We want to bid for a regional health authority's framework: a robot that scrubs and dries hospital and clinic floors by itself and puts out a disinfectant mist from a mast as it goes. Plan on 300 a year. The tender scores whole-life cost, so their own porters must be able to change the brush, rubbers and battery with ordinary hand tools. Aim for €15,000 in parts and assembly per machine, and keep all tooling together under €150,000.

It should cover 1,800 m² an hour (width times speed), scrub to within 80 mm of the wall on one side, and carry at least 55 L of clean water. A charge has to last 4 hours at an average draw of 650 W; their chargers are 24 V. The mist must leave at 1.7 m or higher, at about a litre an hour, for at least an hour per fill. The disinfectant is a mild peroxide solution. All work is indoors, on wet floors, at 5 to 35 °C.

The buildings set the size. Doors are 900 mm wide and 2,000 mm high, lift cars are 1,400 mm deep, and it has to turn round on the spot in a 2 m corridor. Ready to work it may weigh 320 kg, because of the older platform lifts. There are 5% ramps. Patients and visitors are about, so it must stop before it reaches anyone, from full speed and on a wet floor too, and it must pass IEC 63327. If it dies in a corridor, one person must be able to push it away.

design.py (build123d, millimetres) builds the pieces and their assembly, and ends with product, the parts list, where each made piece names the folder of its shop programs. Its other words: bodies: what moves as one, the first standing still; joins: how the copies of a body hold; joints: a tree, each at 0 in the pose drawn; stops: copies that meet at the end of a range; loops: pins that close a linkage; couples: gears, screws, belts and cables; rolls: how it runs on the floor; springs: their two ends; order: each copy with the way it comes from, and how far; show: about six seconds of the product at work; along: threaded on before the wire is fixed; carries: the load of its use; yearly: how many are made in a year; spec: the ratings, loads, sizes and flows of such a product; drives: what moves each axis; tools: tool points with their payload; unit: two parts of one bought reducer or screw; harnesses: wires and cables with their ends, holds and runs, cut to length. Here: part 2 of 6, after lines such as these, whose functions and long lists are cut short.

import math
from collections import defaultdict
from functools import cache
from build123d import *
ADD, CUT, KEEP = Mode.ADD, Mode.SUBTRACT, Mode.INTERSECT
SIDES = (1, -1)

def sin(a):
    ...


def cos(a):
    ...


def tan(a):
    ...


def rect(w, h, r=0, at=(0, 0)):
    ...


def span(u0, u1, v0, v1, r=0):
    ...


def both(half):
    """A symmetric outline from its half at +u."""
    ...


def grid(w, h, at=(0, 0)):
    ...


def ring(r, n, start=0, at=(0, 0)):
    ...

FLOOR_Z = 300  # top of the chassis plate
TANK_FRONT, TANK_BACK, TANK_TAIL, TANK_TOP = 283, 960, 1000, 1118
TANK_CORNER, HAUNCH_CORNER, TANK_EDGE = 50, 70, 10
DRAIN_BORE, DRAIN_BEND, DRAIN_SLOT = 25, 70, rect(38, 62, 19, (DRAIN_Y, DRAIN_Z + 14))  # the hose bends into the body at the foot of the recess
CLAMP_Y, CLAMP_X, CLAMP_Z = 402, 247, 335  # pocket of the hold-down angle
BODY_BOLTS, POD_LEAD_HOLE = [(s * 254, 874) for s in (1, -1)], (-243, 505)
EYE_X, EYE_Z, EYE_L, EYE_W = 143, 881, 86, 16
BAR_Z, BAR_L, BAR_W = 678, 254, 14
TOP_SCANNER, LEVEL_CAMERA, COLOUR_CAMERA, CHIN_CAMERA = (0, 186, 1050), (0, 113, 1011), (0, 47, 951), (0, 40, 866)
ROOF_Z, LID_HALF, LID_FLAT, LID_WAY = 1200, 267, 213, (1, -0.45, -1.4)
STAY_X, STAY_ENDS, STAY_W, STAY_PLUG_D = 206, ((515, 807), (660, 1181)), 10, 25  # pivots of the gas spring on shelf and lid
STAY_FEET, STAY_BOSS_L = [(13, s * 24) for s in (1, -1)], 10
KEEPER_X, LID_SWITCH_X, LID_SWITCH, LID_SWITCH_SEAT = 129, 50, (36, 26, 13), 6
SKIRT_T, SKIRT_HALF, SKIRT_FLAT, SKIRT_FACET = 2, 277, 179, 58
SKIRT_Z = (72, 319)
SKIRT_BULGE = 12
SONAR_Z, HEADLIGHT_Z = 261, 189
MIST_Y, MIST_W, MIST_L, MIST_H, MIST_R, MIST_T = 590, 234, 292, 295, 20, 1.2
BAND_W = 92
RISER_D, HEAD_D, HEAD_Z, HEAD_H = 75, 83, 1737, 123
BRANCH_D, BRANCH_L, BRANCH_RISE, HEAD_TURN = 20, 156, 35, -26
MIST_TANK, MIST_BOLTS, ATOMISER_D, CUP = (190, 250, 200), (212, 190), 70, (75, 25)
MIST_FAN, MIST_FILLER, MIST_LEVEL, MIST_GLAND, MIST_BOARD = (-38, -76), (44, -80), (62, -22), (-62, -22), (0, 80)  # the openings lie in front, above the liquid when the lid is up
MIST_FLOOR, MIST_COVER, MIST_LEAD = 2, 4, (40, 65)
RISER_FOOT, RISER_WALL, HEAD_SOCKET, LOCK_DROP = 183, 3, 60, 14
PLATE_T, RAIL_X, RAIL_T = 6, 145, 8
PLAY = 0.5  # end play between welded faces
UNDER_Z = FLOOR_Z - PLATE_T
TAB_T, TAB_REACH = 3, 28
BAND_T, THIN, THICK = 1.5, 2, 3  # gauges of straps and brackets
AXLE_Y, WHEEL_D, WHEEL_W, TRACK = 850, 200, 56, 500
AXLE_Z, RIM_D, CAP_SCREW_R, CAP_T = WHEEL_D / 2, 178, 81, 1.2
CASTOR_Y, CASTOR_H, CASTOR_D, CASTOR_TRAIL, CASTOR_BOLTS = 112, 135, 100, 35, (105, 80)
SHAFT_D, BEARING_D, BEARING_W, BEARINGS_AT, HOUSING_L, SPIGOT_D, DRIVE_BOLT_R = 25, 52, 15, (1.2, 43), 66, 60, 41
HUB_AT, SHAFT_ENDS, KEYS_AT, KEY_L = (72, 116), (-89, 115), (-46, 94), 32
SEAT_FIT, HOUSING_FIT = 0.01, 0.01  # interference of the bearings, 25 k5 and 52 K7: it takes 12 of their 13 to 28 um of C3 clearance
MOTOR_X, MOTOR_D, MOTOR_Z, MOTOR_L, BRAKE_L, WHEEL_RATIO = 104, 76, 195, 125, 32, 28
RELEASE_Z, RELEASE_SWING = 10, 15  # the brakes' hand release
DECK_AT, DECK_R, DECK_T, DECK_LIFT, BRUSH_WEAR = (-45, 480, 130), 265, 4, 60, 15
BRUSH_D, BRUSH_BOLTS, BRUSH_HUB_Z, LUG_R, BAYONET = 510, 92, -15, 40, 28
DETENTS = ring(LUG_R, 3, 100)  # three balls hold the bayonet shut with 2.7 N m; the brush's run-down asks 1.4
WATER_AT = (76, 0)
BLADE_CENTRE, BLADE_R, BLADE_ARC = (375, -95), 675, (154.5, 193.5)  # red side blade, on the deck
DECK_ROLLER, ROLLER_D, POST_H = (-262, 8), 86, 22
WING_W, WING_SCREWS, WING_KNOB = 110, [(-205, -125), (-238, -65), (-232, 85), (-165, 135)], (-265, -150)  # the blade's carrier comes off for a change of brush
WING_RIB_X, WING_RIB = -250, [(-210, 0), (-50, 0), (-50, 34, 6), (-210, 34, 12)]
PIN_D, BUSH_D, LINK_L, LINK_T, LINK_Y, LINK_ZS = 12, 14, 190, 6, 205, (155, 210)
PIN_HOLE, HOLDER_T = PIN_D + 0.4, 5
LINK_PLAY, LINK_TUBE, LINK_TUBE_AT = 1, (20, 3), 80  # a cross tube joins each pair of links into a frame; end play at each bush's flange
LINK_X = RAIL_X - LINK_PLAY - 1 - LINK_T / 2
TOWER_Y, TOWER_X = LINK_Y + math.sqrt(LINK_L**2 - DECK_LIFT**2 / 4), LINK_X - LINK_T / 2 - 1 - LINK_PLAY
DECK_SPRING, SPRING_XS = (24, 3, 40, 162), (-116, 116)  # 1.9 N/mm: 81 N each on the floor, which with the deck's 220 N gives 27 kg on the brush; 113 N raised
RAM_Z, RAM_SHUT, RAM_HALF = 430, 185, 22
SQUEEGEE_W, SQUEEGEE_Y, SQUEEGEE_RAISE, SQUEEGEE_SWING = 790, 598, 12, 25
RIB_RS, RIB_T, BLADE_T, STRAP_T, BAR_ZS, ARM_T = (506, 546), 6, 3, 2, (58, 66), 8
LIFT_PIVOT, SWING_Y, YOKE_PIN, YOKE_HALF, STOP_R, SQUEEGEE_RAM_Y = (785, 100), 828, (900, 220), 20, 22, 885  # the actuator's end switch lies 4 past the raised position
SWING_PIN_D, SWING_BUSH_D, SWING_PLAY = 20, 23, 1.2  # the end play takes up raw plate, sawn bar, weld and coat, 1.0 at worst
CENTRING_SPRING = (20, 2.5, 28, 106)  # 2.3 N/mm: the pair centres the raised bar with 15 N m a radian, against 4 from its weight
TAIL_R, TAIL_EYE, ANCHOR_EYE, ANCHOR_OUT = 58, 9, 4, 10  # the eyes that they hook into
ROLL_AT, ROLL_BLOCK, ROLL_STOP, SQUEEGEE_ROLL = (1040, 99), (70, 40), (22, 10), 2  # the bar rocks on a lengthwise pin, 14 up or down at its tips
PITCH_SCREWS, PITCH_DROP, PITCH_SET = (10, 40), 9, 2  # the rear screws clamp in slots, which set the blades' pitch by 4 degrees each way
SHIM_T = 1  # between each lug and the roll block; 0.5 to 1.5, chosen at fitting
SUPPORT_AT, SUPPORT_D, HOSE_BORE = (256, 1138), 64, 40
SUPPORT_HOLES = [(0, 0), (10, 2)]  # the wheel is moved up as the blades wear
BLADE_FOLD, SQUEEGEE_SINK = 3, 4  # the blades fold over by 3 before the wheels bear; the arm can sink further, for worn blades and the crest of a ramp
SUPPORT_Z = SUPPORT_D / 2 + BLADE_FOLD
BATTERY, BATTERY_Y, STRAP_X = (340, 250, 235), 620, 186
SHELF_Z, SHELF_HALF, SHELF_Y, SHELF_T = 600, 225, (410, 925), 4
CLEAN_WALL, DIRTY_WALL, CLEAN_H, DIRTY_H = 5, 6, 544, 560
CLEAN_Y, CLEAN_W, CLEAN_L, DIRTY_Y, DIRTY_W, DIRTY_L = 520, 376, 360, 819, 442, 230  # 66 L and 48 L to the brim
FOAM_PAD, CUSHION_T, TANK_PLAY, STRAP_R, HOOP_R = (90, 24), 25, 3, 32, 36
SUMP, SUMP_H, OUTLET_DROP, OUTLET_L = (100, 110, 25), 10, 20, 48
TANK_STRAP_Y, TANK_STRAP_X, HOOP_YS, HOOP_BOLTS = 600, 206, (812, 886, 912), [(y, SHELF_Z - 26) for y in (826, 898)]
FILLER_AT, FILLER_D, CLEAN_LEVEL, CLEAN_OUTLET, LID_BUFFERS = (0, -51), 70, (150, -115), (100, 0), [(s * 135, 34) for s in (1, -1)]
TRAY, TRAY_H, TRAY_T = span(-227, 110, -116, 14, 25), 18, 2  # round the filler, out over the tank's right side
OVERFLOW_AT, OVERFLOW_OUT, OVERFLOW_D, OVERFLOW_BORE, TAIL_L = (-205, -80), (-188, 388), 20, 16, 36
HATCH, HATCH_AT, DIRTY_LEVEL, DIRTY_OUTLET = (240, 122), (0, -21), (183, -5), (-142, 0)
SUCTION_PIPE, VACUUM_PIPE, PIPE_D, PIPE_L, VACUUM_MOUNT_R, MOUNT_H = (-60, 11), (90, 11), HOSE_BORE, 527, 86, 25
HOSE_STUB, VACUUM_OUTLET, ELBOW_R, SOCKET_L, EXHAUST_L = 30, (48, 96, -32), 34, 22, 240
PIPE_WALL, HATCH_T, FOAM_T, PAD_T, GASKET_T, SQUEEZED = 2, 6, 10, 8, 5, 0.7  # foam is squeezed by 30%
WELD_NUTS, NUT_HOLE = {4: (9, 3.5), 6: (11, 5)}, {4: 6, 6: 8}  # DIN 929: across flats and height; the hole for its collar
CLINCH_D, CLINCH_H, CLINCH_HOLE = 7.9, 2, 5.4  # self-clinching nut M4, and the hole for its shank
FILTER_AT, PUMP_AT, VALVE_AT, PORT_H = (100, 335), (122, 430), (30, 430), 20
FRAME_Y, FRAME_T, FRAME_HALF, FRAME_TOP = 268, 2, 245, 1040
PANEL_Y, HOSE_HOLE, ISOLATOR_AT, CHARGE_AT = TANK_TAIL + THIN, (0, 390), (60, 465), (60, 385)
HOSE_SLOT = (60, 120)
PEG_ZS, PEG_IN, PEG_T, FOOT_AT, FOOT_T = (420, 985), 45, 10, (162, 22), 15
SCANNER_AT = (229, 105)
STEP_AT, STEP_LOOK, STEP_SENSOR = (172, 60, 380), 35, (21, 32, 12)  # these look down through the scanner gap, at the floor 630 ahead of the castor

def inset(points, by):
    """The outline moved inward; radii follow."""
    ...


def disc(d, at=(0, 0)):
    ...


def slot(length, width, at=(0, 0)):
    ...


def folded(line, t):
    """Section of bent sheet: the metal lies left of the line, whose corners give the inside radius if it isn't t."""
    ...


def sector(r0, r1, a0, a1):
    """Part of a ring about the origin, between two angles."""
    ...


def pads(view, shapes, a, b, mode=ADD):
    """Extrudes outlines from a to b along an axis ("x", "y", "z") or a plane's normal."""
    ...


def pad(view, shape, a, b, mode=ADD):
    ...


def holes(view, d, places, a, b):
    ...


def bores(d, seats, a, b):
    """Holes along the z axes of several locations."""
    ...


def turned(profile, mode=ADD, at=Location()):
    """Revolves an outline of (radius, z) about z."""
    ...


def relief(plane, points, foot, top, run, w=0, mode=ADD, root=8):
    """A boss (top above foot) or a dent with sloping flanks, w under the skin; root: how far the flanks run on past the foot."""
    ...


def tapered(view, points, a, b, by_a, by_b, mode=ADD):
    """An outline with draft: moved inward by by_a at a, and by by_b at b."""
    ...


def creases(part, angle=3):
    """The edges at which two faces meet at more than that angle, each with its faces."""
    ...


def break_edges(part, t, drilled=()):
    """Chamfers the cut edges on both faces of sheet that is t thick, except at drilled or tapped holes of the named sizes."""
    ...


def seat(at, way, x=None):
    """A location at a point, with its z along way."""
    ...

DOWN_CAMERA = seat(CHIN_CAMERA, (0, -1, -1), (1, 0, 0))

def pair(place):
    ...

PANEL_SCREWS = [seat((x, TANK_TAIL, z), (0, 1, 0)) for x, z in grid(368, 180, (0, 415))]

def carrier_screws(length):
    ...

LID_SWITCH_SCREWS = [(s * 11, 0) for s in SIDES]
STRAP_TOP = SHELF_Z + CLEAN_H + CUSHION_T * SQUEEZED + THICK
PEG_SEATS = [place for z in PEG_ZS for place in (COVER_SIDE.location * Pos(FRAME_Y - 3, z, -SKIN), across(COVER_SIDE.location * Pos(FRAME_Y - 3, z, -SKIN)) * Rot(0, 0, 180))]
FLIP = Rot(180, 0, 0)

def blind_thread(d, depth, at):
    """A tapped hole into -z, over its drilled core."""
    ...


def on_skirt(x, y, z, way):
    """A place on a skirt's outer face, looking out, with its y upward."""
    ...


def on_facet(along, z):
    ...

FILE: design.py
FRONT_SONARS = [on_skirt(92, 0, SONAR_Z, (0, -1)), on_facet(82, SONAR_Z), on_skirt(SKIRT_HALF, 185, SONAR_Z, (1, 0))]
SIDE_SONARS = [on_skirt(SKIRT_HALF + SKIRT_BULGE, 535, SONAR_Z, (1, 0)), on_skirt(SKIRT_HALF, 837, SONAR_Z, (1, 0)), on_skirt(195, TANK_TAIL, 235, (0, 1))]  # the last looks rearward
HEADLIGHT, MARKER = on_facet(62, HEADLIGHT_Z), on_skirt(SKIRT_HALF, 912, SONAR_Z, (1, 0))
FRONT_TABS = [on_skirt(30, 0, UNDER_Z, (0, -1)), on_skirt(SKIRT_HALF, 250, UNDER_Z, (1, 0))]
SIDE_TABS = [on_skirt(SKIRT_HALF + SKIRT_BULGE, 475, UNDER_Z, (1, 0)), on_skirt(SKIRT_HALF, 700, UNDER_Z, (1, 0)), on_skirt(185, TANK_TAIL, UNDER_Z, (0, 1))]
DROP_TAB = on_facet(24, 118)
TAB_HOLE = Pos(0, -TAB_T, -SKIRT_T - TAB_REACH) * Rot(90, 0, 0)  # under a tab, looking down
SONAR_HOLE, LAMP_HOLE = slot(46, 22), rect(46, 28, 11)


def make_front_skirt():
    plan = [(-SKIRT_HALF, TANK_FRONT - 1), (-SKIRT_HALF, SKIRT_FACET), (-SKIRT_FLAT, 0), (SKIRT_FLAT, 0), (SKIRT_HALF, SKIRT_FACET), (SKIRT_HALF, TANK_FRONT - 1)]
    with BuildPart() as skirt:
        pad("z", folded(plan, SKIRT_T), *SKIRT_Z)
        pad("x", [(205, 60), (222, 234, 60), (300, 234), (300, 60)], -300, 300, CUT)
        for place in FRONT_SONARS:
            for at in pair(place):
                pad(Plane(at), SONAR_HOLE, -SKIRT_T, 0, CUT)
        for at in pair(HEADLIGHT):
            pad(Plane(at), LAMP_HOLE, -SKIRT_T, 0, CUT)
        break_edges(skirt.part, SKIRT_T)
    return skirt.part


def make_left_skirt():
    out = SKIRT_HALF + SKIRT_BULGE
    plan = [(SKIRT_HALF, TANK_FRONT), (SKIRT_HALF, 305), (out, 345), (out, 600), (SKIRT_HALF, 640), (SKIRT_HALF, TANK_TAIL, TANK_CORNER - SKIRT_T), (0.5, TANK_TAIL)]
    with BuildPart() as skirt:
        pad("z", folded(plan, SKIRT_T), 165, FLOOR_Z - 3)
        pad("x", [(270, 150), (270, 234), (440, 238, 200), (645, 226, 60), (715, 150)], 200, 300, CUT)
        pad("x", disc(WHEEL_D + 24, (AXLE_Y, AXLE_Z)), 200, 300, CUT)
        pad("x", span(AXLE_Y, 1100, 150, 198), 0, 300, CUT)
        for at in SIDE_SONARS:
            pad(Plane(at), SONAR_HOLE, -SKIRT_T, 0, CUT)
        pad(Plane(MARKER), LAMP_HOLE, -SKIRT_T, 0, CUT)
        break_edges(skirt.part, SKIRT_T)
    return skirt.part


def make_right_skirt():
    with BuildPart() as skirt:
        mirror(make_left_skirt(), about=Plane.YZ)
    return skirt.part


def tab(t, width, reach, edge, hole):
    """An angle that is spot welded to a wall at z = 0; its top lies at y = 0"""
    with BuildPart() as angle:
        pad("x", folded([(0, -reach - edge), (0, 0), (-26, 0)], t), -width / 2, width / 2)
        holes("y", hole, [(0, -reach)], -t, 0)
    return angle.part


def make_skirt_tab():
    return tab(TAB_T, 30, TAB_REACH, 10, 5.5)


def make_box_tab():
    return tab(THIN, 20, 12, 6, NUT_HOLE[4])


def xy(place):
    return place.position.X, place.position.Y


RAMS_AT = [(DECK_AT[0], TOWER_Y), (0, SQUEEGEE_RAM_Y)]
RAM_FEET = (RAM_HALF + 20, 17)
SHELF_BOLTS = [(s * (SHELF_HALF - 18), sum(SHELF_Y) / 2 + k * apart) for s, apart in ((-1, 150), (1, 215)) for k in SIDES]
FRAME_BOLTS = [(x, FRAME_Y - 20) for x in (-205, -70, 70, 205)]
SCREEN_BOLTS = [(s * 110, 32) for s in SIDES]
STEP_BRACKETS, STEP_FEET = [Pos(s * STEP_AT[0], STEP_AT[1], FLOOR_Z) * Rot(0, 0, 90 + 90 * s) for s in SIDES], [(18, s * 10) for s in SIDES]
STEP_SEATS = [seat((s * STEP_AT[0], *STEP_AT[1:]), (s, 0, 0), (0, -cos(STEP_LOOK), -sin(STEP_LOOK))) for s in SIDES]
STEP_SCREWS = [(0, s * 12.7) for s in SIDES]
STRAP_BOLTS = [(s * STRAP_X, BATTERY_Y) for s in SIDES]
CLAMP_BOLTS = [(s * (CLAMP_X + 16), CLAMP_Y + k * 26) for s in SIDES for k in SIDES]
SCANNER_EARS, FILTER_EARS, PUMP_EARS, VALVE_EARS = ([(0, s * r) for s in SIDES] for r in (33, 36, 50, 24))
FITTING_BOLTS = [(x + u, y + v) for (x, y), ears in (((SCANNER_AT[0], SCANNER_AT[1]), SCANNER_EARS), ((-SCANNER_AT[0], SCANNER_AT[1]), SCANNER_EARS), (FILTER_AT, FILTER_EARS), (PUMP_AT, PUMP_EARS), (VALVE_AT, VALVE_EARS)) for u, v in ears]
CABLE_HOLES = [(190, 160), (-90, 470)]
GROMMET_HOLE, EXHAUST_HOLE = 30, PIPE_D + 6
EXHAUST_AT = (VACUUM_PIPE[0] + VACUUM_OUTLET[0], DIRTY_Y + VACUUM_PIPE[1] + VACUUM_OUTLET[1] + ELBOW_R)
SADDLES = {f"{side}{k}": seat((s * x, y, UNDER_Z), (0, 0, -1), (0, -s, 0) if k > 1 else (1, 0, 0)) for s, side in zip(SIDES, ("left", "right"))
           for k, (x, y) in enumerate(((135, 48), (196, 115), (221, 262), (205, 590), (215, 780)), 1)}  # screwed tie mounts under the plate
SADDLE_SCREW = Pos(0, 11)


def make_chassis_plate():
    with BuildPart() as plate:
        pad("z", both([(SKIRT_FLAT - 2, 5, 4), (SKIRT_HALF - 5, SKIRT_FACET + 4, 4), (SKIRT_HALF - 5, TANK_TAIL - 5, 45)]), UNDER_Z, FLOOR_Z)
        windows = [rect(130, 100, 15, (0, CASTOR_Y)), rect(220, 170, 20, (0, BATTERY_Y)), disc(56, FILTER_AT), disc(20, VALVE_AT), *(rect(40, 66, 12, at) for at in RAMS_AT)]
        windows += [*(slot(MOTOR_D + 13, MOTOR_D + 3, (s * (MOTOR_X - 5), AXLE_Y)) for s in SIDES), *(disc(GROMMET_HOLE, at) for at in CABLE_HOLES), disc(EXHAUST_HOLE, EXHAUST_AT), disc(22.5, OVERFLOW_OUT)]
        pads("z", windows, UNDER_Z, FLOOR_Z, CUT)
        holes("z", 6.6, [*BODY_BOLTS, *((s * FOOT_AT[0], FOOT_AT[1]) for s in SIDES)], UNDER_Z, FLOOR_Z)
        holes("z", 6, [*SHELF_BOLTS, *FRAME_BOLTS, *STRAP_BOLTS, *CLAMP_BOLTS, *(p for at in RAMS_AT for p in grid(2 * RAM_FEET[0], 2 * RAM_FEET[1], at))], UNDER_Z, FLOOR_Z)
        holes("z", 5, [xy(at * TAB_HOLE) for place in FRONT_TABS + SIDE_TABS for at in pair(place)], UNDER_Z, FLOOR_Z)
        holes("z", 4, SCREEN_BOLTS + FITTING_BOLTS + [xy(at * Pos(*p)) for at in STEP_BRACKETS for p in STEP_FEET] + [xy(at * SADDLE_SCREW) for at in SADDLES.values()], UNDER_Z, FLOOR_Z)
    return plate.part


LIFT_AT = Vector(0, *LIFT_PIVOT)
RAISED = Pos(LIFT_AT) * Rot(SQUEEGEE_RAISE, 0, 0) * Pos(-LIFT_AT)
ARM_TAIL = (RAISED * Pos(0, SWING_Y - TAIL_R, BAR_ZS[1] + ARM_T / 2)).position


def make_rail():
    """Carries a wheel drive and the pivots of deck and squeegee"""
    edge = [(60, UNDER_Z), (60, 262, 8), (170, 255, 20), (184, 138, 16), (226, 138, 16), (245, 255, 25), (738, 255, 30), (764, 46, 20), (902, 46, 25), (925, UNDER_Z)]
    with BuildPart() as rail:
        pad("x", edge, -RAIL_T / 2, RAIL_T / 2)
        holes("x", PIN_HOLE, [*((LINK_Y, z) for z in LINK_ZS), LIFT_PIVOT], -RAIL_T, RAIL_T)
        holes("x", 6, [(ARM_TAIL.Y, ARM_TAIL.Z)], -RAIL_T, RAIL_T)
        holes("x", SPIGOT_D + 0.3, [(AXLE_Y, AXLE_Z)], -RAIL_T, RAIL_T)
        holes("x", 9, ring(DRIVE_BOLT_R, 4, 45, (AXLE_Y, AXLE_Z)), -RAIL_T, RAIL_T)
        break_edges(rail.part, RAIL_T, drilled=(6,))
    return rail.part


def make_gusset():
    with BuildPart() as gusset:
        pad("y", [(8, 0), (70, 0), (70, -12), (12, -130), (0, -130), (0, -8)], -RAIL_T / 2, RAIL_T / 2)
    return gusset.part


def make_castor_bridge():
    with BuildPart() as bridge:
        pad("y", folded([(-90, UNDER_Z - CASTOR_H), (-90, 0, 6), (90, 0, 6), (90, UNDER_Z - CASTOR_H)], PLATE_T), -57, 57)
        holes("z", 11, grid(*CASTOR_BOLTS), 0, PLATE_T)
    return bridge.part


def make_gap_screen():
    """The grey plate in the scanner gap."""
    with BuildPart() as screen:
        pad("x", folded([(14, 62), (14, 0), (42, 0)], THIN), -149, 149)
        holes("z", 4.5, SCREEN_BOLTS, 0, 2)
    return screen.part


def make_step_bracket():
    """It holds a step sensor above the scanners' plane, with a pair of holes for either hand"""
    z, r = STEP_AT[2] - FLOOR_Z, STEP_SCREWS[0][1]
    with BuildPart() as bracket:
        pad("y", folded([(0, z + 16), (0, 0), (26, 0)], THICK), -17, 17)
        holes("z", 4.5, STEP_FEET, 0, THICK)
        holes("x", 3, grid(2 * r * sin(STEP_LOOK), 2 * r * cos(STEP_LOOK), (0, z)), 0, THICK)
    return bracket.part


def make_body_clamp():
    with BuildPart() as clamp:
        pad("y", folded([(0, 48), (0, 0), (26, 0)], THICK), -38, 38)
        holes("z", 6.6, [(16, s * 26) for s in SIDES], 0, 3)
        holes("x", 6.6, [(0, CLAMP_Z - FLOOR_Z)], 0, 3)
    return clamp.part


# ======== Wheel drives: z runs outward from the rail

HOUSING_OUTSIDE = [(SPIGOT_D / 2 - 0.5, -5), (SPIGOT_D / 2, -4.5), (SPIGOT_D / 2, 0), (49, 0), (49, 10), (32.5, 10), (32.5, HOUSING_L - 1), (31.5, HOUSING_L)]
HOUSING_BORE = [((BEARING_D - HOUSING_FIT) / 2 + r, z) for r, z in ((0.5, HOUSING_L), (0, HOUSING_L - 1), (0, BEARINGS_AT[1]), (-3.5, BEARINGS_AT[1]), (-3.5, BEARINGS_AT[0] + BEARING_W),
                                                    (0, BEARINGS_AT[0] + BEARING_W), (0, -4), (0.5, -5))]  # seats of two 6205 bearings and a 32 x 52 seal
GROOVE_R, GROOVE_W = 11.95, 1.3  # DIN 471
GROOVE_AT = BEARINGS_AT[0] - GROOVE_W
# The two bearings alone locate the shaft, between its collar and the circlip. It slides on its key in the gearbox's sleeve, which ends 7 short of the clip.


def make_bearing_housing():
    with BuildPart() as housing:
        turned(HOUSING_OUTSIDE + HOUSING_BORE)
        holes("z", 9, ring(DRIVE_BOLT_R, 4, 45), 0, 10)
    return housing.part


def make_wheel_shaft():
    r, (a, b), collar = SHAFT_D / 2, SHAFT_ENDS, BEARINGS_AT[1] + BEARING_W
    groove = [(r, GROOVE_AT), (GROOVE_R, GROOVE_AT), (GROOVE_R, GROOVE_AT + GROOVE_W)]
    with BuildPart() as shaft:
        turned([(0, a), (r - 1, a), (r, a + 1), *groove, (r + SEAT_FIT / 2, BEARINGS_AT[0]), (r + SEAT_FIT / 2, collar), (15.5, collar), (16, collar + 1), (16, HUB_AT[0] - 1), (15.5, HUB_AT[0]), (r, HUB_AT[0]), (r, b - 1), (r - 1, b), (0, b)])
        pads("x", [slot(8, KEY_L, (0, z)) for z in KEYS_AT], r - 4, r, CUT)  # DIN 6885 A 8 x 7
        blind_thread(8, 20, Pos(0, 0, b))
    return shaft.part


SPACER = (32, 3, BEARINGS_AT[1] - BEARINGS_AT[0] - BEARING_W)  # diameter, wall, length


def make_bearing_spacer():
    """Between the inner rings, so that the shaft is pressed in against them and not through the balls"""
    return tube(*SPACER)


def make_end_washer():
    with BuildPart() as washer:
        pad("z", disc(34), 0, THICK)
        holes("z", 9, [(0, 0)], 0, THICK)
    return washer.part


CAP_LINE = [(0, 0), (21, 0, 3), (25, 9, 3), (66, 12, 3), (72, 17, 3), (RIM_D / 2, 17)]  # the cap's inside, from its crown


def make_hub_cap():
    with BuildPart() as cap:
        turned(folded(CAP_LINE[::-1], CAP_T))
        holes("z", 4.5, ring(CAP_SCREW_R, 6), 10, 20)
        break_edges(cap.part, CAP_T, drilled=(4.5,))
    return cap.part


# ======== Brush deck: the origin is under the deck plate, on the brush's axis

BLADE_SCREWS = [BLADE_ARC[0] + 2.5 + k * (BLADE_ARC[1] - BLADE_ARC[0] - 5) / 4 for k in range(5)]


def radial(r, angle, z):
    return seat((r * cos(angle), r * sin(angle), z), (cos(angle), sin(angle), 0))


def band(r, t, arc, zs, hole, angles, hole_z):
    """A strip rolled to the inside radius r, with a row of holes."""
    with BuildPart() as strip:
        pad("z", sector(r, r + t, *arc), *zs)
        bores(hole, [radial(r, a, hole_z) for a in angles], -1, t + 1)
    return strip.part


def brushed_band(r, t, *sizes, drilled=()):
    """A band that lies open to the hand."""
    with BuildPart() as strip:
        add(band(r, t, *sizes))
        break_edges(strip.part, t, drilled)
    return strip.part


def make_deck_plate():
    with BuildPart() as plate:
        pad("z", disc(2 * DECK_R), 0, DECK_T)
        holes("z", 50.4, [(0, 0)], 0, DECK_T)
        holes("z", 9, grid(BRUSH_BOLTS, BRUSH_BOLTS), 0, DECK_T)
        holes("z", 12.5, [WATER_AT], 0, DECK_T)
        holes("z", 5, WING_SCREWS, 0, DECK_T)
        break_edges(plate.part, DECK_T, drilled=(5,))
    return plate.part


def make_deck_wing():
    """Screwed onto the deck plate, it carries side blade and guard roller."""
    with BuildPart() as wing:
        pad("z", Pos(*BLADE_CENTRE) * sector(BLADE_R - WING_W, BLADE_R - 1, *BLADE_ARC), 0, DECK_T)
        holes("z", 5.5, WING_SCREWS, 0, DECK_T)
        holes("z", 6, [WING_KNOB], 0, DECK_T)
        holes("z", 10.2, [DECK_ROLLER], 0, DECK_T)
        break_edges(wing.part, DECK_T, drilled=(6,))
    return wing.part


def make_wing_rib():
    with BuildPart() as rib:
        pad("x", WING_RIB, -DECK_T / 2, DECK_T / 2)
    return rib.part


def make_deck_shroud():
    return brushed_band(DECK_R - 5, 2, (0.1, 359.9), (-42, 0), 0, [], 0)


def make_blade_holder():
    return brushed_band(BLADE_R - 4 - HOLDER_T, HOLDER_T, BLADE_ARC, (-28, DECK_T), 5, BLADE_SCREWS, -11, drilled=(5,))


def make_side_blade():
    return band(BLADE_R - 4, BLADE_T, BLADE_ARC, (DECK_LIFT - DECK_AT[2], -1), 5.5, BLADE_SCREWS, -11)


def make_side_strap():
    return brushed_band(BLADE_R - 4 + BLADE_T, STRAP_T, BLADE_ARC, (-21, -1), 5.5, BLADE_SCREWS, -11)


def make_deck_tower():
    pins = [(0, z + DECK_LIFT / 2 - DECK_AT[2] - DECK_T) for z in LINK_ZS]
    with BuildPart() as tower:
        pad("x", [(-30, 0), (110, 0), (110, 10), (14, pins[1][1] + 14, 12), (-16, pins[1][1] + 14, 12)], -LINK_T / 2, LINK_T / 2)
        holes("x", PIN_HOLE, pins, -LINK_T, LINK_T)
    return tower.part


def make_deck_link():
    with BuildPart() as link:
        pad("x", slot(LINK_L + 28, 28, (LINK_L / 2, 0)), -LINK_T / 2, LINK_T / 2)
        holes("x", BUSH_D, [(0, 0), (LINK_L, 0)], -LINK_T, LINK_T)
    return link.part


LINK_TUBE_L = 2 * LINK_X - LINK_T


def make_link_tube():
    """With it a pair of links takes side load as thrust on the bushes' flanges: 440 N on the guard roller gives 130 MPa in a link and 2 MPa in a bush"""
    return tube(*LINK_TUBE, LINK_TUBE_L)


def clip_end(z, r=PIN_D / 2, root=4.5):
    """A pin's end with a clip's groove that begins at z: DIN 6799 on the 12 mm pins."""
    return [(r, z), (root, z), (root, z + 1.3), (r, z + 1.3), (r, z + 3.5), (r - 1, z + 4.5), (0, z + 4.5)]


def clipped_pin(half):
    with BuildPart() as pin:
        turned([*((r, -z) for r, z in reversed(clip_end(half))), *clip_end(half)])
    return pin.part


PIN_HALVES = {"Rail rod": RAIL_X + RAIL_T + PLAY, "Deck rod": RAIL_X - 1, "Ram pin": RAM_HALF + THICK + PLAY}


def make_rail_rod():
    return clipped_pin(PIN_HALVES["Rail rod"])


def make_deck_rod():
    return clipped_pin(PIN_HALVES["Deck rod"])


def make_ram_pin():
    return clipped_pin(PIN_HALVES["Ram pin"])


SPRING_RODS = Vector(0, LINK_Y, LINK_ZS[0]), Vector(0, TOWER_Y, LINK_ZS[1] + DECK_LIFT / 2)
SPRING_WAY, HOOK_REACH = (SPRING_RODS[1] - SPRING_RODS[0]).normalized(), (PIN_D + DECK_SPRING[1]) / 2
SPRING_ENDS = SPRING_RODS[0] - SPRING_WAY * HOOK_REACH, SPRING_RODS[1] + SPRING_WAY * HOOK_REACH  # the hooks go round the far sides of the rods
SPRING_L = (SPRING_ENDS[1] - SPRING_ENDS[0]).length


def make_deck_spring():
    """Hooked over two rods, across the linkage, it pulls the brush down."""
    return tube(*DECK_SPRING[:2], SPRING_L)


def make_ram_bracket():
    top = RAM_Z - FLOOR_Z
    with BuildPart() as bracket:
        pad("y", folded([(RAM_HALF, top + 18), (RAM_HALF, 0), (RAM_HALF + 30, 0)], THICK), -28, 28)
        pad("x", both([(28, -1), (28, 30), (17, top + 18, 14)]), 0, 60, KEEP)
        holes("x", PIN_HOLE, [(0, top)], 0, 60)
        holes("z", 6.6, [(RAM_FEET[0], s * RAM_FEET[1]) for s in SIDES], 0, 3)
    return bracket.part


BRUSH_SHAFT_D, BRUSH_HUB = 20, [(23, -18), (25, -16), (25, 0), (49, 0), (49, 10)]


def make_brush_hub():
    """z = 0 is the face on which the brush lies"""
    with BuildPart() as hub:
        turned([(10.5, -18), *BRUSH_HUB, (10.5, 10), (10, 9.5), (10, -17.5)])
        pad("z", span(0, 12.8, -3, 3), -18, 10, CUT)  # DIN 6885, 6 x 6
        holes("z", 6, ring(LUG_R, 3, 60) + DETENTS, 0, 10)
    return hub.part


POST_D, POST_THREAD, POST_SPIGOT = 20, 13, [(4.5, -DECK_T), (5, 0.5 - DECK_T), (5, 0)]


def make_roller_post():
    with BuildPart() as post:
        turned([(0, -DECK_T), *POST_SPIGOT, (POST_D / 2, 0), (POST_D / 2, POST_H), (0, POST_H)])
        blind_thread(6, POST_THREAD, Pos(0, 0, POST_H))
    return post.part


ROLLER_W, ROLLER_BORE, ROLLER_EDGE = 19.5, 8.2, 4


def roller(d):
    with BuildPart() as wheel:
        turned([(ROLLER_BORE / 2, 0), (d / 2, 0, ROLLER_EDGE), (d / 2, ROLLER_W, ROLLER_EDGE), (ROLLER_BORE / 2, ROLLER_W)])
    return wheel.part


def make_guard_roller():
    return roller(ROLLER_D)


def make_support_wheel():
    return roller(SUPPORT_D)


# ======== Squeegee: the origin is on the floor, at the centre of the bar's curve

BLADE_OUT = RIB_RS[1] + RIB_T + BLADE_T
BAR_HALF = math.degrees(math.asin(SQUEEGEE_W / 2 / BLADE_OUT))
BAR_ARC, SLOT_R = (90 - BAR_HALF, 90 + BAR_HALF), (RIB_RS[0] + RIB_T + RIB_RS[1]) / 2
STRAP_SCREWS, STRAP_Z, RIB_FOOT = [90 + 17 * (k - 2.5) for k in range(6)], 41, 24
KNOBS, END_ROLLERS = ([(s * SLOT_R * sin(a), SLOT_R * cos(a)) for s in SIDES] for a in (10, 43))


def make_squeegee_bar():
    x, y = SUPPORT_AT[0], SUPPORT_AT[1] - SQUEEGEE_Y
    with BuildPart() as bar:
        pad("z", sector(RIB_RS[0] - 4, BLADE_OUT + 1, *BAR_ARC), *BAR_ZS)
        pads("z", [[(s * (x - 70), y - 40), (s * (x - 26), y + 16, 10), (s * (x - 1), y + 16, 4), (s * (x - 1), y - 75)] for s in SIDES], *BAR_ZS)
        holes("z", SPIGOT_BORE, [(0, SLOT_R)], *BAR_ZS)
        holes("z", 8, KNOBS, *BAR_ZS)
        holes("z", 6, END_ROLLERS, *BAR_ZS)
        break_edges(bar.part, BAR_ZS[1] - BAR_ZS[0], drilled=(6, 8))
    return bar.part


def make_front_rib():
    return brushed_band(RIB_RS[0], RIB_T, BAR_ARC, (RIB_FOOT, BAR_ZS[0]), 5, STRAP_SCREWS, STRAP_Z, drilled=(5,))


def make_rear_rib():
    return brushed_band(RIB_RS[1], RIB_T, BAR_ARC, (RIB_FOOT, BAR_ZS[0]), 5, STRAP_SCREWS, STRAP_Z, drilled=(5,))


def make_front_blade():
    r = RIB_RS[0] - BLADE_T
    with BuildPart() as blade:
        add(band(r, BLADE_T, BAR_ARC, (0, BAR_ZS[0] - 1), 5.5, STRAP_SCREWS, STRAP_Z))
        for k in range(8):  # notches let the water in
            pad(Plane(seat(radial(r, 55 + 10 * k, 0).position, (cos(55 + 10 * k), sin(55 + 10 * k), 0), (0, 0, 1))), slot(24, 8), -1, 5, CUT)
    return blade.part


def make_rear_blade():
    return band(BLADE_OUT - BLADE_T, BLADE_T, BAR_ARC, (0, BAR_ZS[0] - 1), 5.5, STRAP_SCREWS, STRAP_Z)


def make_front_strap():
    return brushed_band(RIB_RS[0] - BLADE_T - STRAP_T, STRAP_T, BAR_ARC, (STRAP_Z - 11, STRAP_Z + 11), 5.5, STRAP_SCREWS, STRAP_Z)


def make_rear_strap():
    return brushed_band(BLADE_OUT, STRAP_T, BAR_ARC, (STRAP_Z - 11, STRAP_Z + 11), 5.5, STRAP_SCREWS, STRAP_Z)


def make_end_seal():
    """Shuts an end of the suction channel, so that the air enters by the notches. x runs from the bar's centre, y upward"""
    with BuildPart() as seal:
        pad("z", span(RIB_RS[0], RIB_RS[1] + RIB_T, BLADE_FOLD, BAR_ZS[0]), -FOAM_T / 2, FOAM_T / 2)  # the ribs squeeze it by 26%
    return seal.part


def make_wheel_lug():
    with BuildPart() as lug:
        pad("x", [(-11, -11, 8), (20, -11, 8), (20, 10, 8), (14, BAR_ZS[0] - SUPPORT_Z), (-18, BAR_ZS[0] - SUPPORT_Z)], -4, 4)
        holes("x", 6, SUPPORT_HOLES, -4, 4)
    return lug.part


SPIGOT_BORE, SPIGOT_L = 33, 45


def make_suction_spigot():
    with BuildPart() as spigot:
        turned([(SPIGOT_BORE / 2, 0), (HOSE_BORE / 2, 0), (HOSE_BORE / 2, SPIGOT_L - 2), (HOSE_BORE / 2 - 1, SPIGOT_L), (SPIGOT_BORE / 2, SPIGOT_L)])  # for a 40 mm cuff, as the standpipe
    return spigot.part


BLOCK_H, CHEEK_T, WELD_BEVEL = 50, 5, 4

SWING_END = clip_end(ARM_T + BLOCK_H + 2 + SWING_PLAY, SWING_PIN_D / 2, 9.5)  # DIN 471


def make_squeegee_arm():
    """The origin is the swing pin. Stop slot and spring eye lie in its unloaded tail; a foot's 400 N on the bar gives 150 MPa in arm and pin"""
    end = ROLL_AT[0] - SWING_Y - 3
    with BuildPart() as arm:
        pad("z", both([(12, -TAIL_R - 12, 11), (12, -44, 8), (27, -34, 14), (38, 0, 40), (32, 75), (32, end - 85, 60), (48, end - 58, 20), (48, end, 6)]), 0, ARM_T)
        holes("z", SWING_PIN_D + 0.2, [(0, 0)], 0, ARM_T)
        holes("z", TAIL_EYE, [(0, -TAIL_R)], 0, ARM_T)
        pad("z", sector(STOP_R - 6.7, STOP_R + 6.7, 270.5 - SQUEEGEE_SWING, 269.5 + SQUEEGEE_SWING), 0, ARM_T, CUT)  # the head of the stop screw runs here
        holes("z", 13.4, [(s * STOP_R * sin(SQUEEGEE_SWING - 0.5), -STOP_R * cos(SQUEEGEE_SWING - 0.5)) for s in SIDES], 0, ARM_T)
    return arm.part


HOOK_X = (TAIL_EYE - CENTRING_SPRING[1]) / 2
CENTRING_L = RAIL_X - ANCHOR_OUT - (ANCHOR_EYE - CENTRING_SPRING[1]) / 2 - HOOK_X


def make_centring_spring():
    """From the arm's tail to a rail."""
    return tube(*CENTRING_SPRING[:2], CENTRING_L)


def make_pitch_lug():
    """On the arm, beside the roll block; the origin is under the block's rear face"""
    z, (rear, front) = ROLL_AT[1] - PITCH_DROP - BAR_ZS[1] - ARM_T, PITCH_SCREWS
    with BuildPart() as lug:
        pad("x", [(-BLOCK_H - 2, 0), (-3, 0), (0, 5), (0, z + 13, 6), (-BLOCK_H - 2, z + 13, 8)], -CHEEK_T / 2, CHEEK_T / 2)
        pads("x", [disc(8.4, (-front, z)), slot(8.4, 8.4 + 2 * PITCH_SET, (-rear, z))], -CHEEK_T, CHEEK_T, CUT)
    return lug.part


def make_pitch_shim():
    """It drops over the two slack screws, and fills what bar, weld and coat leave beside the roll block"""
    z = ROLL_AT[1] - PITCH_DROP - BAR_ZS[1] - ARM_T
    with BuildPart() as shim:
        pad("x", span(-BLOCK_H, 0, z - 9, z + 13, 2), -SHIM_T / 2, SHIM_T / 2)
        pads("x", [slot(9, 29, (-y, z - 10)) for y in PITCH_SCREWS], -SHIM_T, SHIM_T, CUT)
    return shim.part


PITCH_SEATS = [seat((s * ROLL_BLOCK[0] / 2, -PITCH_DROP, z), (s, 0, 0)) for s in SIDES for z in PITCH_SCREWS]


def make_roll_block():
    """z runs forward along the roll pin, y upward"""
    with BuildPart() as block:
        pad("z", rect(*ROLL_BLOCK), 0, BLOCK_H)
        holes("z", SWING_BUSH_D, [(0, 0)], 0, BLOCK_H)
        for at in (*PITCH_SEATS, Pos(*ROLL_STOP) * FLIP):
            blind_thread(8, 17, at)
    return block.part


def make_roll_lug():
    """It stands on the carrier and holds the roll pin; the stop screw's head lies in its second hole"""
    foot = BAR_ZS[1] + ARM_T - ROLL_AT[1]
    with BuildPart() as lug:
        pad("z", both([(37, foot), (37, 25, 14)]), 0, ARM_T)
        pads("z", [disc(SWING_PIN_D + 0.2), disc(round(13 + 2 * math.hypot(*ROLL_STOP) * sin(SQUEEGEE_ROLL), 1), ROLL_STOP)], 0, ARM_T, CUT)
    return lug.part


def make_squeegee_carrier():
    """Its open slots let the bar pull free on impact."""
    (x, y), front = KNOBS[0], ROLL_AT[0] - SQUEEGEE_Y
    with BuildPart() as carrier:
        pad("z", both([(46, front, 6), (x + 24, y - 25, 20), (x + 24, y + 20, 8), (x - 26, y + 20, 8), (30, y - 32, 25)]), 0, ARM_T)
        pads("z", [slot(9, 49, (s * x, y + 20)) for s in SIDES], 0, ARM_T, CUT)
    return carrier.part


def make_swing_pin():
    with BuildPart() as pin:
        turned([(0, 0), (SWING_PIN_D / 2 - WELD_BEVEL, 0), (SWING_PIN_D / 2, WELD_BEVEL), *SWING_END])
    return pin.part


def make_swing_block():
    with BuildPart() as block:
        pad("z", span(-YOKE_HALF, YOKE_HALF, -32, 26), 0, BLOCK_H)
        holes("z", SWING_BUSH_D, [(0, 0)], 0, BLOCK_H)
        blind_thread(8, 15, Pos(0, -STOP_R) * FLIP)
    return block.part


def make_yoke_cheek():
    """The origin is the lift pivot"""
    y, z = YOKE_PIN[0] - LIFT_PIVOT[0], YOKE_PIN[1] - LIFT_PIVOT[1]
    with BuildPart() as cheek:
        pad("x", [(-18, -18, 16), (100, -18, 15), (y + 20, z + 16, 15), (y - 14, z + 16, 12), (66, 18, 25), (-18, 18, 16)], -CHEEK_T / 2, CHEEK_T / 2)
        holes("x", 20.3, [(0, 0)], -3, 3)
        holes("x", PIN_HOLE, [(y, z)], -3, 3)
    return cheek.part


YOKE_TUBE = (20, RAIL_X - 1 - PLAY)  # diameter and half length


def make_yoke_tube():
    with BuildPart() as tube:
        turned(span(BUSH_D / 2, YOKE_TUBE[0] / 2, -YOKE_TUBE[1], YOKE_TUBE[1]))
    return tube.part


# ======== Battery bay and tanks

def make_battery_tray():
    half = BATTERY[1] / 2 + 4.5
    with BuildPart() as tray:
        pad("x", folded([(-half, 25), (-half, 0), (half, 0), (half, 25)], THIN), -STRAP_X - 8, STRAP_X + 8)
        pads("z", [disc(6.6, (STRAP_X, 0)), disc(8.4, (-STRAP_X, 0)), rect(220, 170, 20)], 0, THIN, CUT)
    return tray.part


def make_battery_strap():
    """Its right foot is a fork under a stud: with the left screw out, it draws the battery through the door."""
    x, z = BATTERY[0] / 2 + 1, BATTERY[2] + FOAM_T * SQUEEZED
    with BuildPart() as strap:
        pad("y", folded([(-STRAP_X - 8, 0), (-x, 0), (-x, z), (x, z), (x, 0), (STRAP_X + 8, 0)], THIN), -20, 20)
        pads("z", [disc(6.6, (STRAP_X, 0)), slot(29, 9, (-STRAP_X - 10, 0)), [(-STRAP_X + 2, 0), (-STRAP_X - 9, 11), (-STRAP_X - 9, -11)]], 0, THIN, CUT)
    return strap.part


def make_battery_pad():
    with BuildPart() as foam:
        pad("z", rect(60, 40), 0, FOAM_T)
    return foam.part


def shifted(points, y):
    return [(u, v + y) for u, v in points]


TANK_STRAP_BOLTS = [(s * TANK_STRAP_X, TANK_STRAP_Y) for s in SIDES]
STAY_BRACKET = Pos(STAY_X - STAY_W / 2 - THICK, STAY_ENDS[0][0], SHELF_Z)
SHELF_NUTS = TANK_STRAP_BOLTS + [xy(STAY_BRACKET * Pos(*p)) for p in STAY_FEET]
VACUUM_MOUNTS = ring(VACUUM_MOUNT_R, 3, 90)
SHELF_TIES = [(s * 120, SHELF_Z - 20) for s in SIDES]


def make_tank_shelf():
    x, t = SHELF_HALF, SHELF_T
    with BuildPart() as shelf:
        pad("y", folded([(x - 29, FLOOR_Z), (x, FLOOR_Z), (x, SHELF_Z), (-x, SHELF_Z), (-x, FLOOR_Z), (29 - x, FLOOR_Z)], t), *SHELF_Y)
        pad("x", folded([(SHELF_Y[0], SHELF_Z), (FRAME_Y + FRAME_T, SHELF_Z), (FRAME_Y + FRAME_T, SHELF_Z - 32)], t), -140, 140)  # this tongue braces the electronics frame
        pads("x", [span(y - 80, y + 80, FLOOR_Z + 30, SHELF_Z - 50, 20) for _, y in SHELF_BOLTS[:2]], -x, 0, CUT)
        pad("x", span(BATTERY_Y - 135, BATTERY_Y + 135, FLOOR_Z - 20, SHELF_Z - 46, 10), 0, x, CUT)  # the battery slides out through the door on the left
        pad("z", rect(200, 80, 15, (0, 345)), SHELF_Z - t, SHELF_Z, CUT)
        holes("z", 6.6, SHELF_BOLTS, FLOOR_Z, FLOOR_Z + t)
        pads("z", [inset(rect(*SUMP, at), -0.5) for at in shifted([CLEAN_OUTLET], CLEAN_Y) + shifted([DIRTY_OUTLET], DIRTY_Y)], SHELF_Z - t, SHELF_Z, CUT)  # the sumps locate the tanks
        holes("z", PIPE_D + 8, shifted([SUCTION_PIPE, VACUUM_PIPE], DIRTY_Y), SHELF_Z - t, SHELF_Z)
        holes("z", NUT_HOLE[6], SHELF_NUTS + [(VACUUM_PIPE[0] + u, VACUUM_PIPE[1] + DIRTY_Y + v) for u, v in VACUUM_MOUNTS], SHELF_Z - t, SHELF_Z)
        holes("y", NUT_HOLE[6], SHELF_TIES, FRAME_Y, FRAME_Y + 10)
        holes("x", NUT_HOLE[6], HOOP_BOLTS, -x, x)
    return shelf.part


def hat(half, top, radius, foot, t):
    """Section of a strap that presses foam pads onto a tank."""
    return folded([(-foot, 0), (-half, 0), (-half, top, radius), (half, top, radius), (half, 0), (foot, 0)], t)


def make_tank_strap():
    """It holds the clean tank down, and carries the lid's keeper and switch."""
    top = STRAP_TOP - SHELF_Z
    with BuildPart() as strap:
        pad("y", hat(CLEAN_W / 2 + TANK_PLAY, top - THICK, STRAP_R, TANK_STRAP_X + 10, THICK), -20, 20)
        holes("z", 6.6, [(s * TANK_STRAP_X, 0) for s in SIDES], 0, THICK)
        holes("z", 3, [(LID_SWITCH_X + x, y) for x, y in LID_SWITCH_SCREWS], top - THICK, top)
    return strap.part


def make_tank_hoop():
    """It holds the recovery tank down, and leads the load of handles and hinges into the shelf."""
    x, low, top, (foot, front, back) = SHELF_HALF, SHELF_Z - 38, SHELF_Z + DIRTY_H + CUSHION_T * SQUEEZED, HOOP_YS
    with BuildPart() as hoop:
        pad("y", folded([(-x, low), (-x, top, HOOP_R), (x, top, HOOP_R), (x, low)], THICK), foot, back)
        pad("x", [(foot, low), (back, low), (back, top + 9), (front, top + 9), (front, top - HOOP_R - 16), (foot, SHELF_Z)], -x - 9, x + 9, KEEP)
        holes("x", 6.6, HOOP_BOLTS, -x - 9, x + 9)
    return hoop.part


def foam_pad(thickness):
    with BuildPart() as foam:
        pad("z", rect(*FOAM_PAD), 0, thickness)
    return foam.part


def make_tank_pad():
    """Drawn at its free height, and squeezed by 7.5; a tank 1% short is still held by 2."""
    return foam_pad(CUSHION_T)


def make_mist_pad():
    return foam_pad(PAD_T)


def tray_form(w):
    with BuildPart() as form:
        tapered("z", TRAY, w, TRAY_H + 4, w + (TRAY_H - w) * tan(5), w - 4 * tan(5))
        fillet(form.edges().group_by(Axis.Z)[0], 6 - w)
    return form.part


def make_spill_tray():
    """Welded to the clean tank round its filler. Spilt water and overfill leave it by a hose, which ends under the chassis."""
    with BuildPart() as tray:
        add(tray_form(0))
        split(bisect_by=Plane.XY.offset(TRAY_H), keep=Keep.BOTTOM)
        add(tray_form(TRAY_T), mode=CUT)
        pads("z", [disc(FILLER_D, FILLER_AT), disc(OVERFLOW_BORE, OVERFLOW_AT)], 0, TRAY_T, CUT)
    return tray.part


@cache
def vessel_form(width, length, height, edge, tunnels, grooves, sump, w):
    """A tank that stands on z = 0; the large ones have a sump, sunk panels or grooves, and tunnels that tie their broad walls against water and vacuum."""
    with BuildPart() as form:
        pad("z", rect(width - 2 * w, length - 2 * w), w, height - w)
        fillet(form.edges(), edge - w)
        for wall in (Plane.XZ.offset(length / 2), Plane(Rot(0, 0, 180) * Plane.XZ.offset(length / 2).location)) if height > 300 else ():
            for k in (1, 3, 5):
                relief(wall, rect(width - 90, height / 3 - 70, 25, (0, height * k / 6)), 0, -5, 10, w, CUT, root=1)
        for k in tunnels:
            middle = Vector(0, 0, height * k / 6)
            turned([(0, -length / 2), (28 + w, -length / 2), (22 + w, 0), (28 + w, length / 2), (0, length / 2)], CUT, seat(middle, (0, 1, 0)))
        if tunnels:
            fillet(list(creases(form.part, 60)), 12 - w)
        for wall in (Plane.YZ.offset(width / 2), Plane(Rot(0, 0, 180) * Plane.YZ.offset(width / 2).location)):
            for z in grooves:
                relief(wall, rect(length + 80, 56, 0, (0, z)), 0, -8, 16, w, CUT, root=1)
        if sump:
            relief(Plane(FLIP), rect(*SUMP, sump), 0, SUMP_H, 18, w, root=1)
            fillet(form.edges().group_by(Axis.Z)[0], 12 - w)
    return form.part


CLEAN_TANK = (CLEAN_W, CLEAN_L, CLEAN_H, 20, (3,), (100, 207, 360), CLEAN_OUTLET)
DIRTY_TANK = (DIRTY_W, DIRTY_L, DIRTY_H, 20, (1, 3, 5), (), DIRTY_OUTLET)
CLEAN_HOLE, DRAIN_HOLE = 7, DRAIN_BORE - 4
HATCH_SCREWS = [(s * (HATCH[0] / 2 + 14), HATCH_AT[1]) for s in SIDES]  # they seat the hatch, and the vacuum presses it on with 350 N
HATCH_RIM = rect(HATCH[0] + 46, HATCH[1] + 26, 14, HATCH_AT)  # it lies between the lid frame's flanges, and lifts out 26 clear of the console


def make_clean_tank():
    with BuildPart() as tank:
        add(vessel_form(*CLEAN_TANK, 0))
        add(vessel_form(*CLEAN_TANK, CLEAN_WALL), mode=CUT)
        pads("z", [disc(FILLER_D, FILLER_AT), disc(24, CLEAN_LEVEL), *(disc(7, at) for at in LID_BUFFERS)], CLEAN_H - 8, CLEAN_H, CUT)
        holes("z", CLEAN_HOLE, [CLEAN_OUTLET], -SUMP_H, 0)
    return tank.part


def make_recovery_tank():
    with BuildPart() as tank:
        add(vessel_form(*DIRTY_TANK, 0))
        add(vessel_form(*DIRTY_TANK, DIRTY_WALL), mode=CUT)
        pads("z", [rect(*HATCH, 20, HATCH_AT), disc(24, DIRTY_LEVEL), *(disc(9, at) for at in HATCH_SCREWS)], DIRTY_H - 8, DIRTY_H, CUT)
        pads("z", [disc(DRAIN_HOLE, DIRTY_OUTLET), disc(PIPE_D, SUCTION_PIPE), disc(PIPE_D, VACUUM_PIPE)], -SUMP_H, 8, CUT)
    return tank.part


def make_hatch():
    with BuildPart() as hatch:
        pad("z", HATCH_RIM, 0, HATCH_T)
        holes("z", 6.6, HATCH_SCREWS, 0, HATCH_T)
    return hatch.part


def make_hatch_gasket():
    with BuildPart() as gasket:
        pad("z", HATCH_RIM, 0, GASKET_T)
        pads("z", [rect(*HATCH, 20, HATCH_AT), *(disc(7, at) for at in HATCH_SCREWS)], 0, GASKET_T, CUT)
    return gasket.part


def tube(d, wall, length):
    with BuildPart() as pipe:
        turned(span(d / 2 - wall, d / 2, 0, length))
    return pipe.part


def make_standpipe():
    return tube(PIPE_D, PIPE_WALL, PIPE_L)


def make_exhaust_pipe():
    """It leads the vacuum's wet air out under the chassis."""
    return tube(PIPE_D, PIPE_WALL, EXHAUST_L)


def make_service_panel():
    """Screwed on from outside; behind it lie vacuum motor, hose cuffs, brakes and the tail lamps' plug."""
    throw = (PANEL_Y - AXLE_Y) * tan(RELEASE_SWING)
    levers = [slot(throw + 10, 9, (s * (MOTOR_X - throw / 2), MOTOR_Z + MOTOR_L + RELEASE_Z)) for s in SIDES]
    vents = [slot(56, 5, (s * 134, 360 + 12 * k)) for s in SIDES for k in range(13)]
    with BuildPart() as panel:
        pad("y", span(-196, 196, FLOOR_Z + 2, 532, 10), TANK_TAIL, PANEL_Y)
        pads("y", [slot(*HOSE_SLOT, HOSE_HOLE), disc(22.5, ISOLATOR_AT), disc(22.5, CHARGE_AT), *levers, *vents], TANK_TAIL, PANEL_Y, CUT)
        bores(6.6, PANEL_SCREWS, 0, THIN)
        break_edges(panel.part, THIN)
    return panel.part


# ======== Electronics frame and boards

def on_frame(x, z, out=0):
    return Plane.XZ.offset(out - FRAME_Y).location * Pos(x, z)


BOARD_T, BOARD_LIFT, MAIN_BOARD, SMALL_BOARD = 1.6, 8, (200, 120), (120, 54)
BOARD_HOLES = [(x, s * (MAIN_BOARD[1] / 2 - 5)) for x in (5 - MAIN_BOARD[0] / 2, 0, MAIN_BOARD[0] / 2 - 5) for s in SIDES] + [(s * 48, 0) for s in SIDES]
SMALL_HOLES = grid(SMALL_BOARD[0] - 10, SMALL_BOARD[1] - 10)
BOARDS_AT = {"Control board": (125, 780), "Power board": (-125, 505)}
UNITS_AT = {"Computer": (0, 925), "Safety relay": (-45, 790), "Converter": (-160, 790), "Wheel drive": (145, 520), "Contactor": (75, 675), "Earth block": (-55, 690)}
UNIT_SIZES = {"Computer": (180, 120, 50), "Safety relay": (60, 90, 60), "Converter": (74, 74, 32), "Wheel drive": (150, 96, 32), "Contactor": (56, 64, 50), "Earth block": (96, 26, 20)}
FRAME_WINDOWS = [(s * 110, 375) for s in SIDES]
BRACKET_LEG_Z = 860  # the camera bracket is a hoop round the computer, screwed on above and below it
BRACKET_BOLTS = [(s * 35, z) for z in (1020, BRACKET_LEG_Z - 11) for s in SIDES]


def unit_ears(name):
    return [(s * (UNIT_SIZES[name][0] / 2 + 7), 0) for s in SIDES]


def make_electronics_frame():
    x, y, t = FRAME_HALF, FRAME_Y + FRAME_T, FRAME_T
    with BuildPart() as frame:
        pad("x", folded([(y - 36, FLOOR_Z), (y, FLOOR_Z), (y, FRAME_TOP)], t), 6 - x, x - 6)
        pad("z", folded([(x + 4, y - 30), (x + 4, y), (-x - 4, y), (-x - 4, y - 30)], t), 460, 945)
        pads("y", [slot(100, 50, at) for at in FRAME_WINDOWS], y - t, y, CUT)
        pads("y", [rect(11, PEG_T + 1, 0, (p.X, p.Z)) for p in ((at * Pos(4, 0, -PEG_IN)).position for at in PEG_SEATS)], y - t, y, CUT)
        holes("y", 4.2, [(u + a, v + b) for u, v in BOARDS_AT.values() for a, b in BOARD_HOLES], y - t, y)
        holes("y", CLINCH_HOLE, [*BRACKET_BOLTS, *((u + a, v + b) for name, (u, v) in UNITS_AT.items() for a, b in unit_ears(name))], y - t, y)
        holes("y", 6.6, SHELF_TIES, y - t, y)
        holes("z", 6.6, FRAME_BOLTS, FLOOR_Z, FLOOR_Z + t)
    return frame.part


DEPTH_CAMERA_T, COLOUR_CAMERA_T = 25, 37
CAMERA_SEATS = [seat(LEVEL_CAMERA, (0, -1, 0), (1, 0, 0)) * Pos(0, 0, -DEPTH_CAMERA_T), DOWN_CAMERA * Pos(0, 0, -DEPTH_CAMERA_T), seat(COLOUR_CAMERA, (0, -1, 0), (1, 0, 0)) * Pos(0, 0, -COLOUR_CAMERA_T)]
CAMERA_SCREWS = [(s * 22.5, 0) for s in SIDES]
TOP_SCANNER_SEAT = Pos(*TOP_SCANNER) * Rot(0, 0, 90)


def make_camera_bracket():
    level, down, colour = (at.position for at in CAMERA_SEATS)
    knee = (down.Y - 14, down.Z + 14)
    line = [(FRAME_Y, 1008), (FRAME_Y, TOP_SCANNER[2]), (level.Y, TOP_SCANNER[2]), (level.Y, 976), (colour.Y, 976), (colour.Y, knee[1] + colour.Y - knee[0]), knee,
            (down.Y + down.Z - BRACKET_LEG_Z, BRACKET_LEG_Z), (FRAME_Y - THIN, BRACKET_LEG_Z), (FRAME_Y - THIN, BRACKET_LEG_Z - 18)]
    with BuildPart() as bracket:
        pad("x", folded(line, THIN), -46, 46)
        holes("y", 4.5, BRACKET_BOLTS, FRAME_Y - 2, FRAME_Y)
        bores(NUT_HOLE[4], [TOP_SCANNER_SEAT * Pos(*p) for p in SCANNER_EARS], -2, 0)
        bores(3.4, [at * Pos(*p) for at in CAMERA_SEATS for p in CAMERA_SCREWS], -2, 0)
        for at in CAMERA_SEATS:
            pad(Plane(at), rect(18, 10, 3), -2, 0, CUT)
    return bracket.part


def board(size, places):
    with BuildPart() as laminate:
        pad("z", rect(*size), 0, BOARD_T)
        holes("z", 3.2, places, 0, BOARD_T)
    return laminate.part


def make_control_board():
    return board(MAIN_BOARD, BOARD_HOLES)


def make_power_board():
    return board(MAIN_BOARD, BOARD_HOLES)


def make_mist_board():
    return board(SMALL_BOARD, SMALL_HOLES)


EYE_BOARD, BAR_BOARD = (EYE_L - 4, 30), (BAR_L - 4, 30)


def make_eye_board():
    return board(EYE_BOARD, carrier_screws(EYE_L))


def make_bar_board():
    return board(BAR_BOARD, carrier_screws(BAR_L))


# ======== Mist unit: the origin is on the lid, under the riser

BOX_TABS = [on_skirt(x, s * (MIST_L / 2 - MIST_T), MIST_H, (0, s)) for x in (-72, 72) for s in SIDES]
BOX_SCREWS = [xy(at * Pos(0, 0, -12)) for at in BOX_TABS]
FLANGE_SCREWS, FAN_SCREWS = ring(47, 3, 30), [(s * 25, s * 25) for s in SIDES]
NECK_GAP, PLUG_GRIP = 4, 8  # the neck ends under the cover by more than tank and box scatter, 3.5 at worst; the plug reaches down into it
MIST_WALL, MIST_EDGE, NECK_L = 4, 14, MIST_H - MIST_FLOOR - MIST_TANK[2] - NECK_GAP
PLUG_L = MIST_COVER + NECK_GAP + PLUG_GRIP
MIST_VESSEL = (*MIST_TANK, MIST_EDGE, (), (), None)
FLOOR_NUTS, STRAP_NUTS = grid(*MIST_BOLTS)[:2], grid(*MIST_BOLTS)[2:]
FLANGE, FLANGE_BORE = (54, 43, 6, 22), RISER_D + 0.4  # radii of rim and collar, and their lengths


def make_mist_shell():
    """One of the box's two halves."""
    x, y = MIST_W / 2, MIST_L / 2
    with BuildPart() as shell:
        pad("z", folded([(1, -y), (x, -y, MIST_R), (x, y, MIST_R), (1, y)], MIST_T), 0, MIST_H)
        pad("x", both([(44, MIST_H - 14, 5), (56, MIST_H + 1)]), x - 2, x, CUT)  # air inlet
        holes("x", 12.5, [MIST_LEAD], x - 2, x)
        break_edges(shell.part, MIST_T)
    return shell.part


def make_mist_band():
    with BuildPart() as strip:
        pad("y", span(-BAND_W / 2, BAND_W / 2, 12, MIST_H), 0, MIST_T)
        break_edges(strip.part, MIST_T)
    return strip.part


def make_mist_floor():
    with BuildPart() as floor:
        pad("z", rect(MIST_W - 2 * MIST_T, MIST_L - 2 * MIST_T, MIST_R), 0, MIST_FLOOR)
        holes("z", NUT_HOLE[6], FLOOR_NUTS, 0, MIST_FLOOR)
        holes("z", 6.6, STRAP_NUTS, 0, MIST_FLOOR)
    return floor.part


def make_mist_strap():
    """It holds the tank down and carries the board"""
    with BuildPart() as strap:
        pad("y", hat(MIST_TANK[0] / 2 + 0.5, MIST_TANK[2] + PAD_T * SQUEEZED, MIST_EDGE, MIST_BOLTS[0] / 2 + 8, BAND_T), MIST_BOARD[1] - 30, MIST_BOARD[1] + 30)
        holes("z", NUT_HOLE[6], STRAP_NUTS, 0, BAND_T)
        holes("z", 4.2, shifted(SMALL_HOLES, MIST_BOARD[1]), MIST_TANK[2], MIST_H)
    return strap.part


def make_mist_cover():
    with BuildPart() as cover:
        pad("z", rect(MIST_W + 1, MIST_L + 3, MIST_R + 2), 0, MIST_COVER)
        pads("z", [disc(RISER_D + 0.6), disc(32, MIST_FILLER), *(disc(4.5, at) for at in BOX_SCREWS + FLANGE_SCREWS)], 0, MIST_COVER, CUT)
    return cover.part


MIST_INSERTS = [(MIST_FAN[0] + u, MIST_FAN[1] + v) for u, v in FAN_SCREWS]


def make_mist_tank():
    """It takes 4 L of disinfectant, which stands 60 over the atomiser"""
    top = MIST_TANK[2]
    with BuildPart() as tank:
        add(vessel_form(*MIST_VESSEL, 0))
        add(vessel_form(*MIST_VESSEL, MIST_WALL), mode=CUT)
        pads("z", [disc(RISER_D + 5), disc(50, MIST_FAN), disc(32, MIST_FILLER), disc(24, MIST_LEVEL), disc(12.5, MIST_GLAND), *(disc(4, at) for at in MIST_INSERTS)], top - 6, top, CUT)
    return tank.part


def make_filler_neck():
    return tube(PIPE_D, MIST_WALL, NECK_L)


def make_atomiser_cup():
    """It keeps the atomiser upright under the riser when the lid is raised"""
    return tube(CUP[0], (CUP[0] - ATOMISER_D) / 2, CUP[1])


def make_riser_flange():
    """Under the box's cover"""
    r, (rim, collar, thick, long) = FLANGE_BORE / 2, FLANGE
    with BuildPart() as flange:
        turned([(r + 0.5, 0), (rim, 0), (rim, -thick), (collar, -thick), (collar, -long), (r, -long), (r, -0.5)])
        holes("z", 4, FLANGE_SCREWS, -6, 0)
        bores(5, [radial(r, 90, -LOCK_DROP)], -1, 7)
    return flange.part


RISER_L = HEAD_Z + HEAD_SOCKET - ROOF_Z - RISER_FOOT
BRANCH_SEATS = [Rot(0, 0, 90 * k) * seat((HEAD_D / 2, 0, 88), (cos(BRANCH_RISE), 0, sin(BRANCH_RISE))) for k in range(4)]


RISER_LOCK = radial(RISER_D / 2, 90, MIST_H - RISER_FOOT - LOCK_DROP)  # the flange's screw enters here
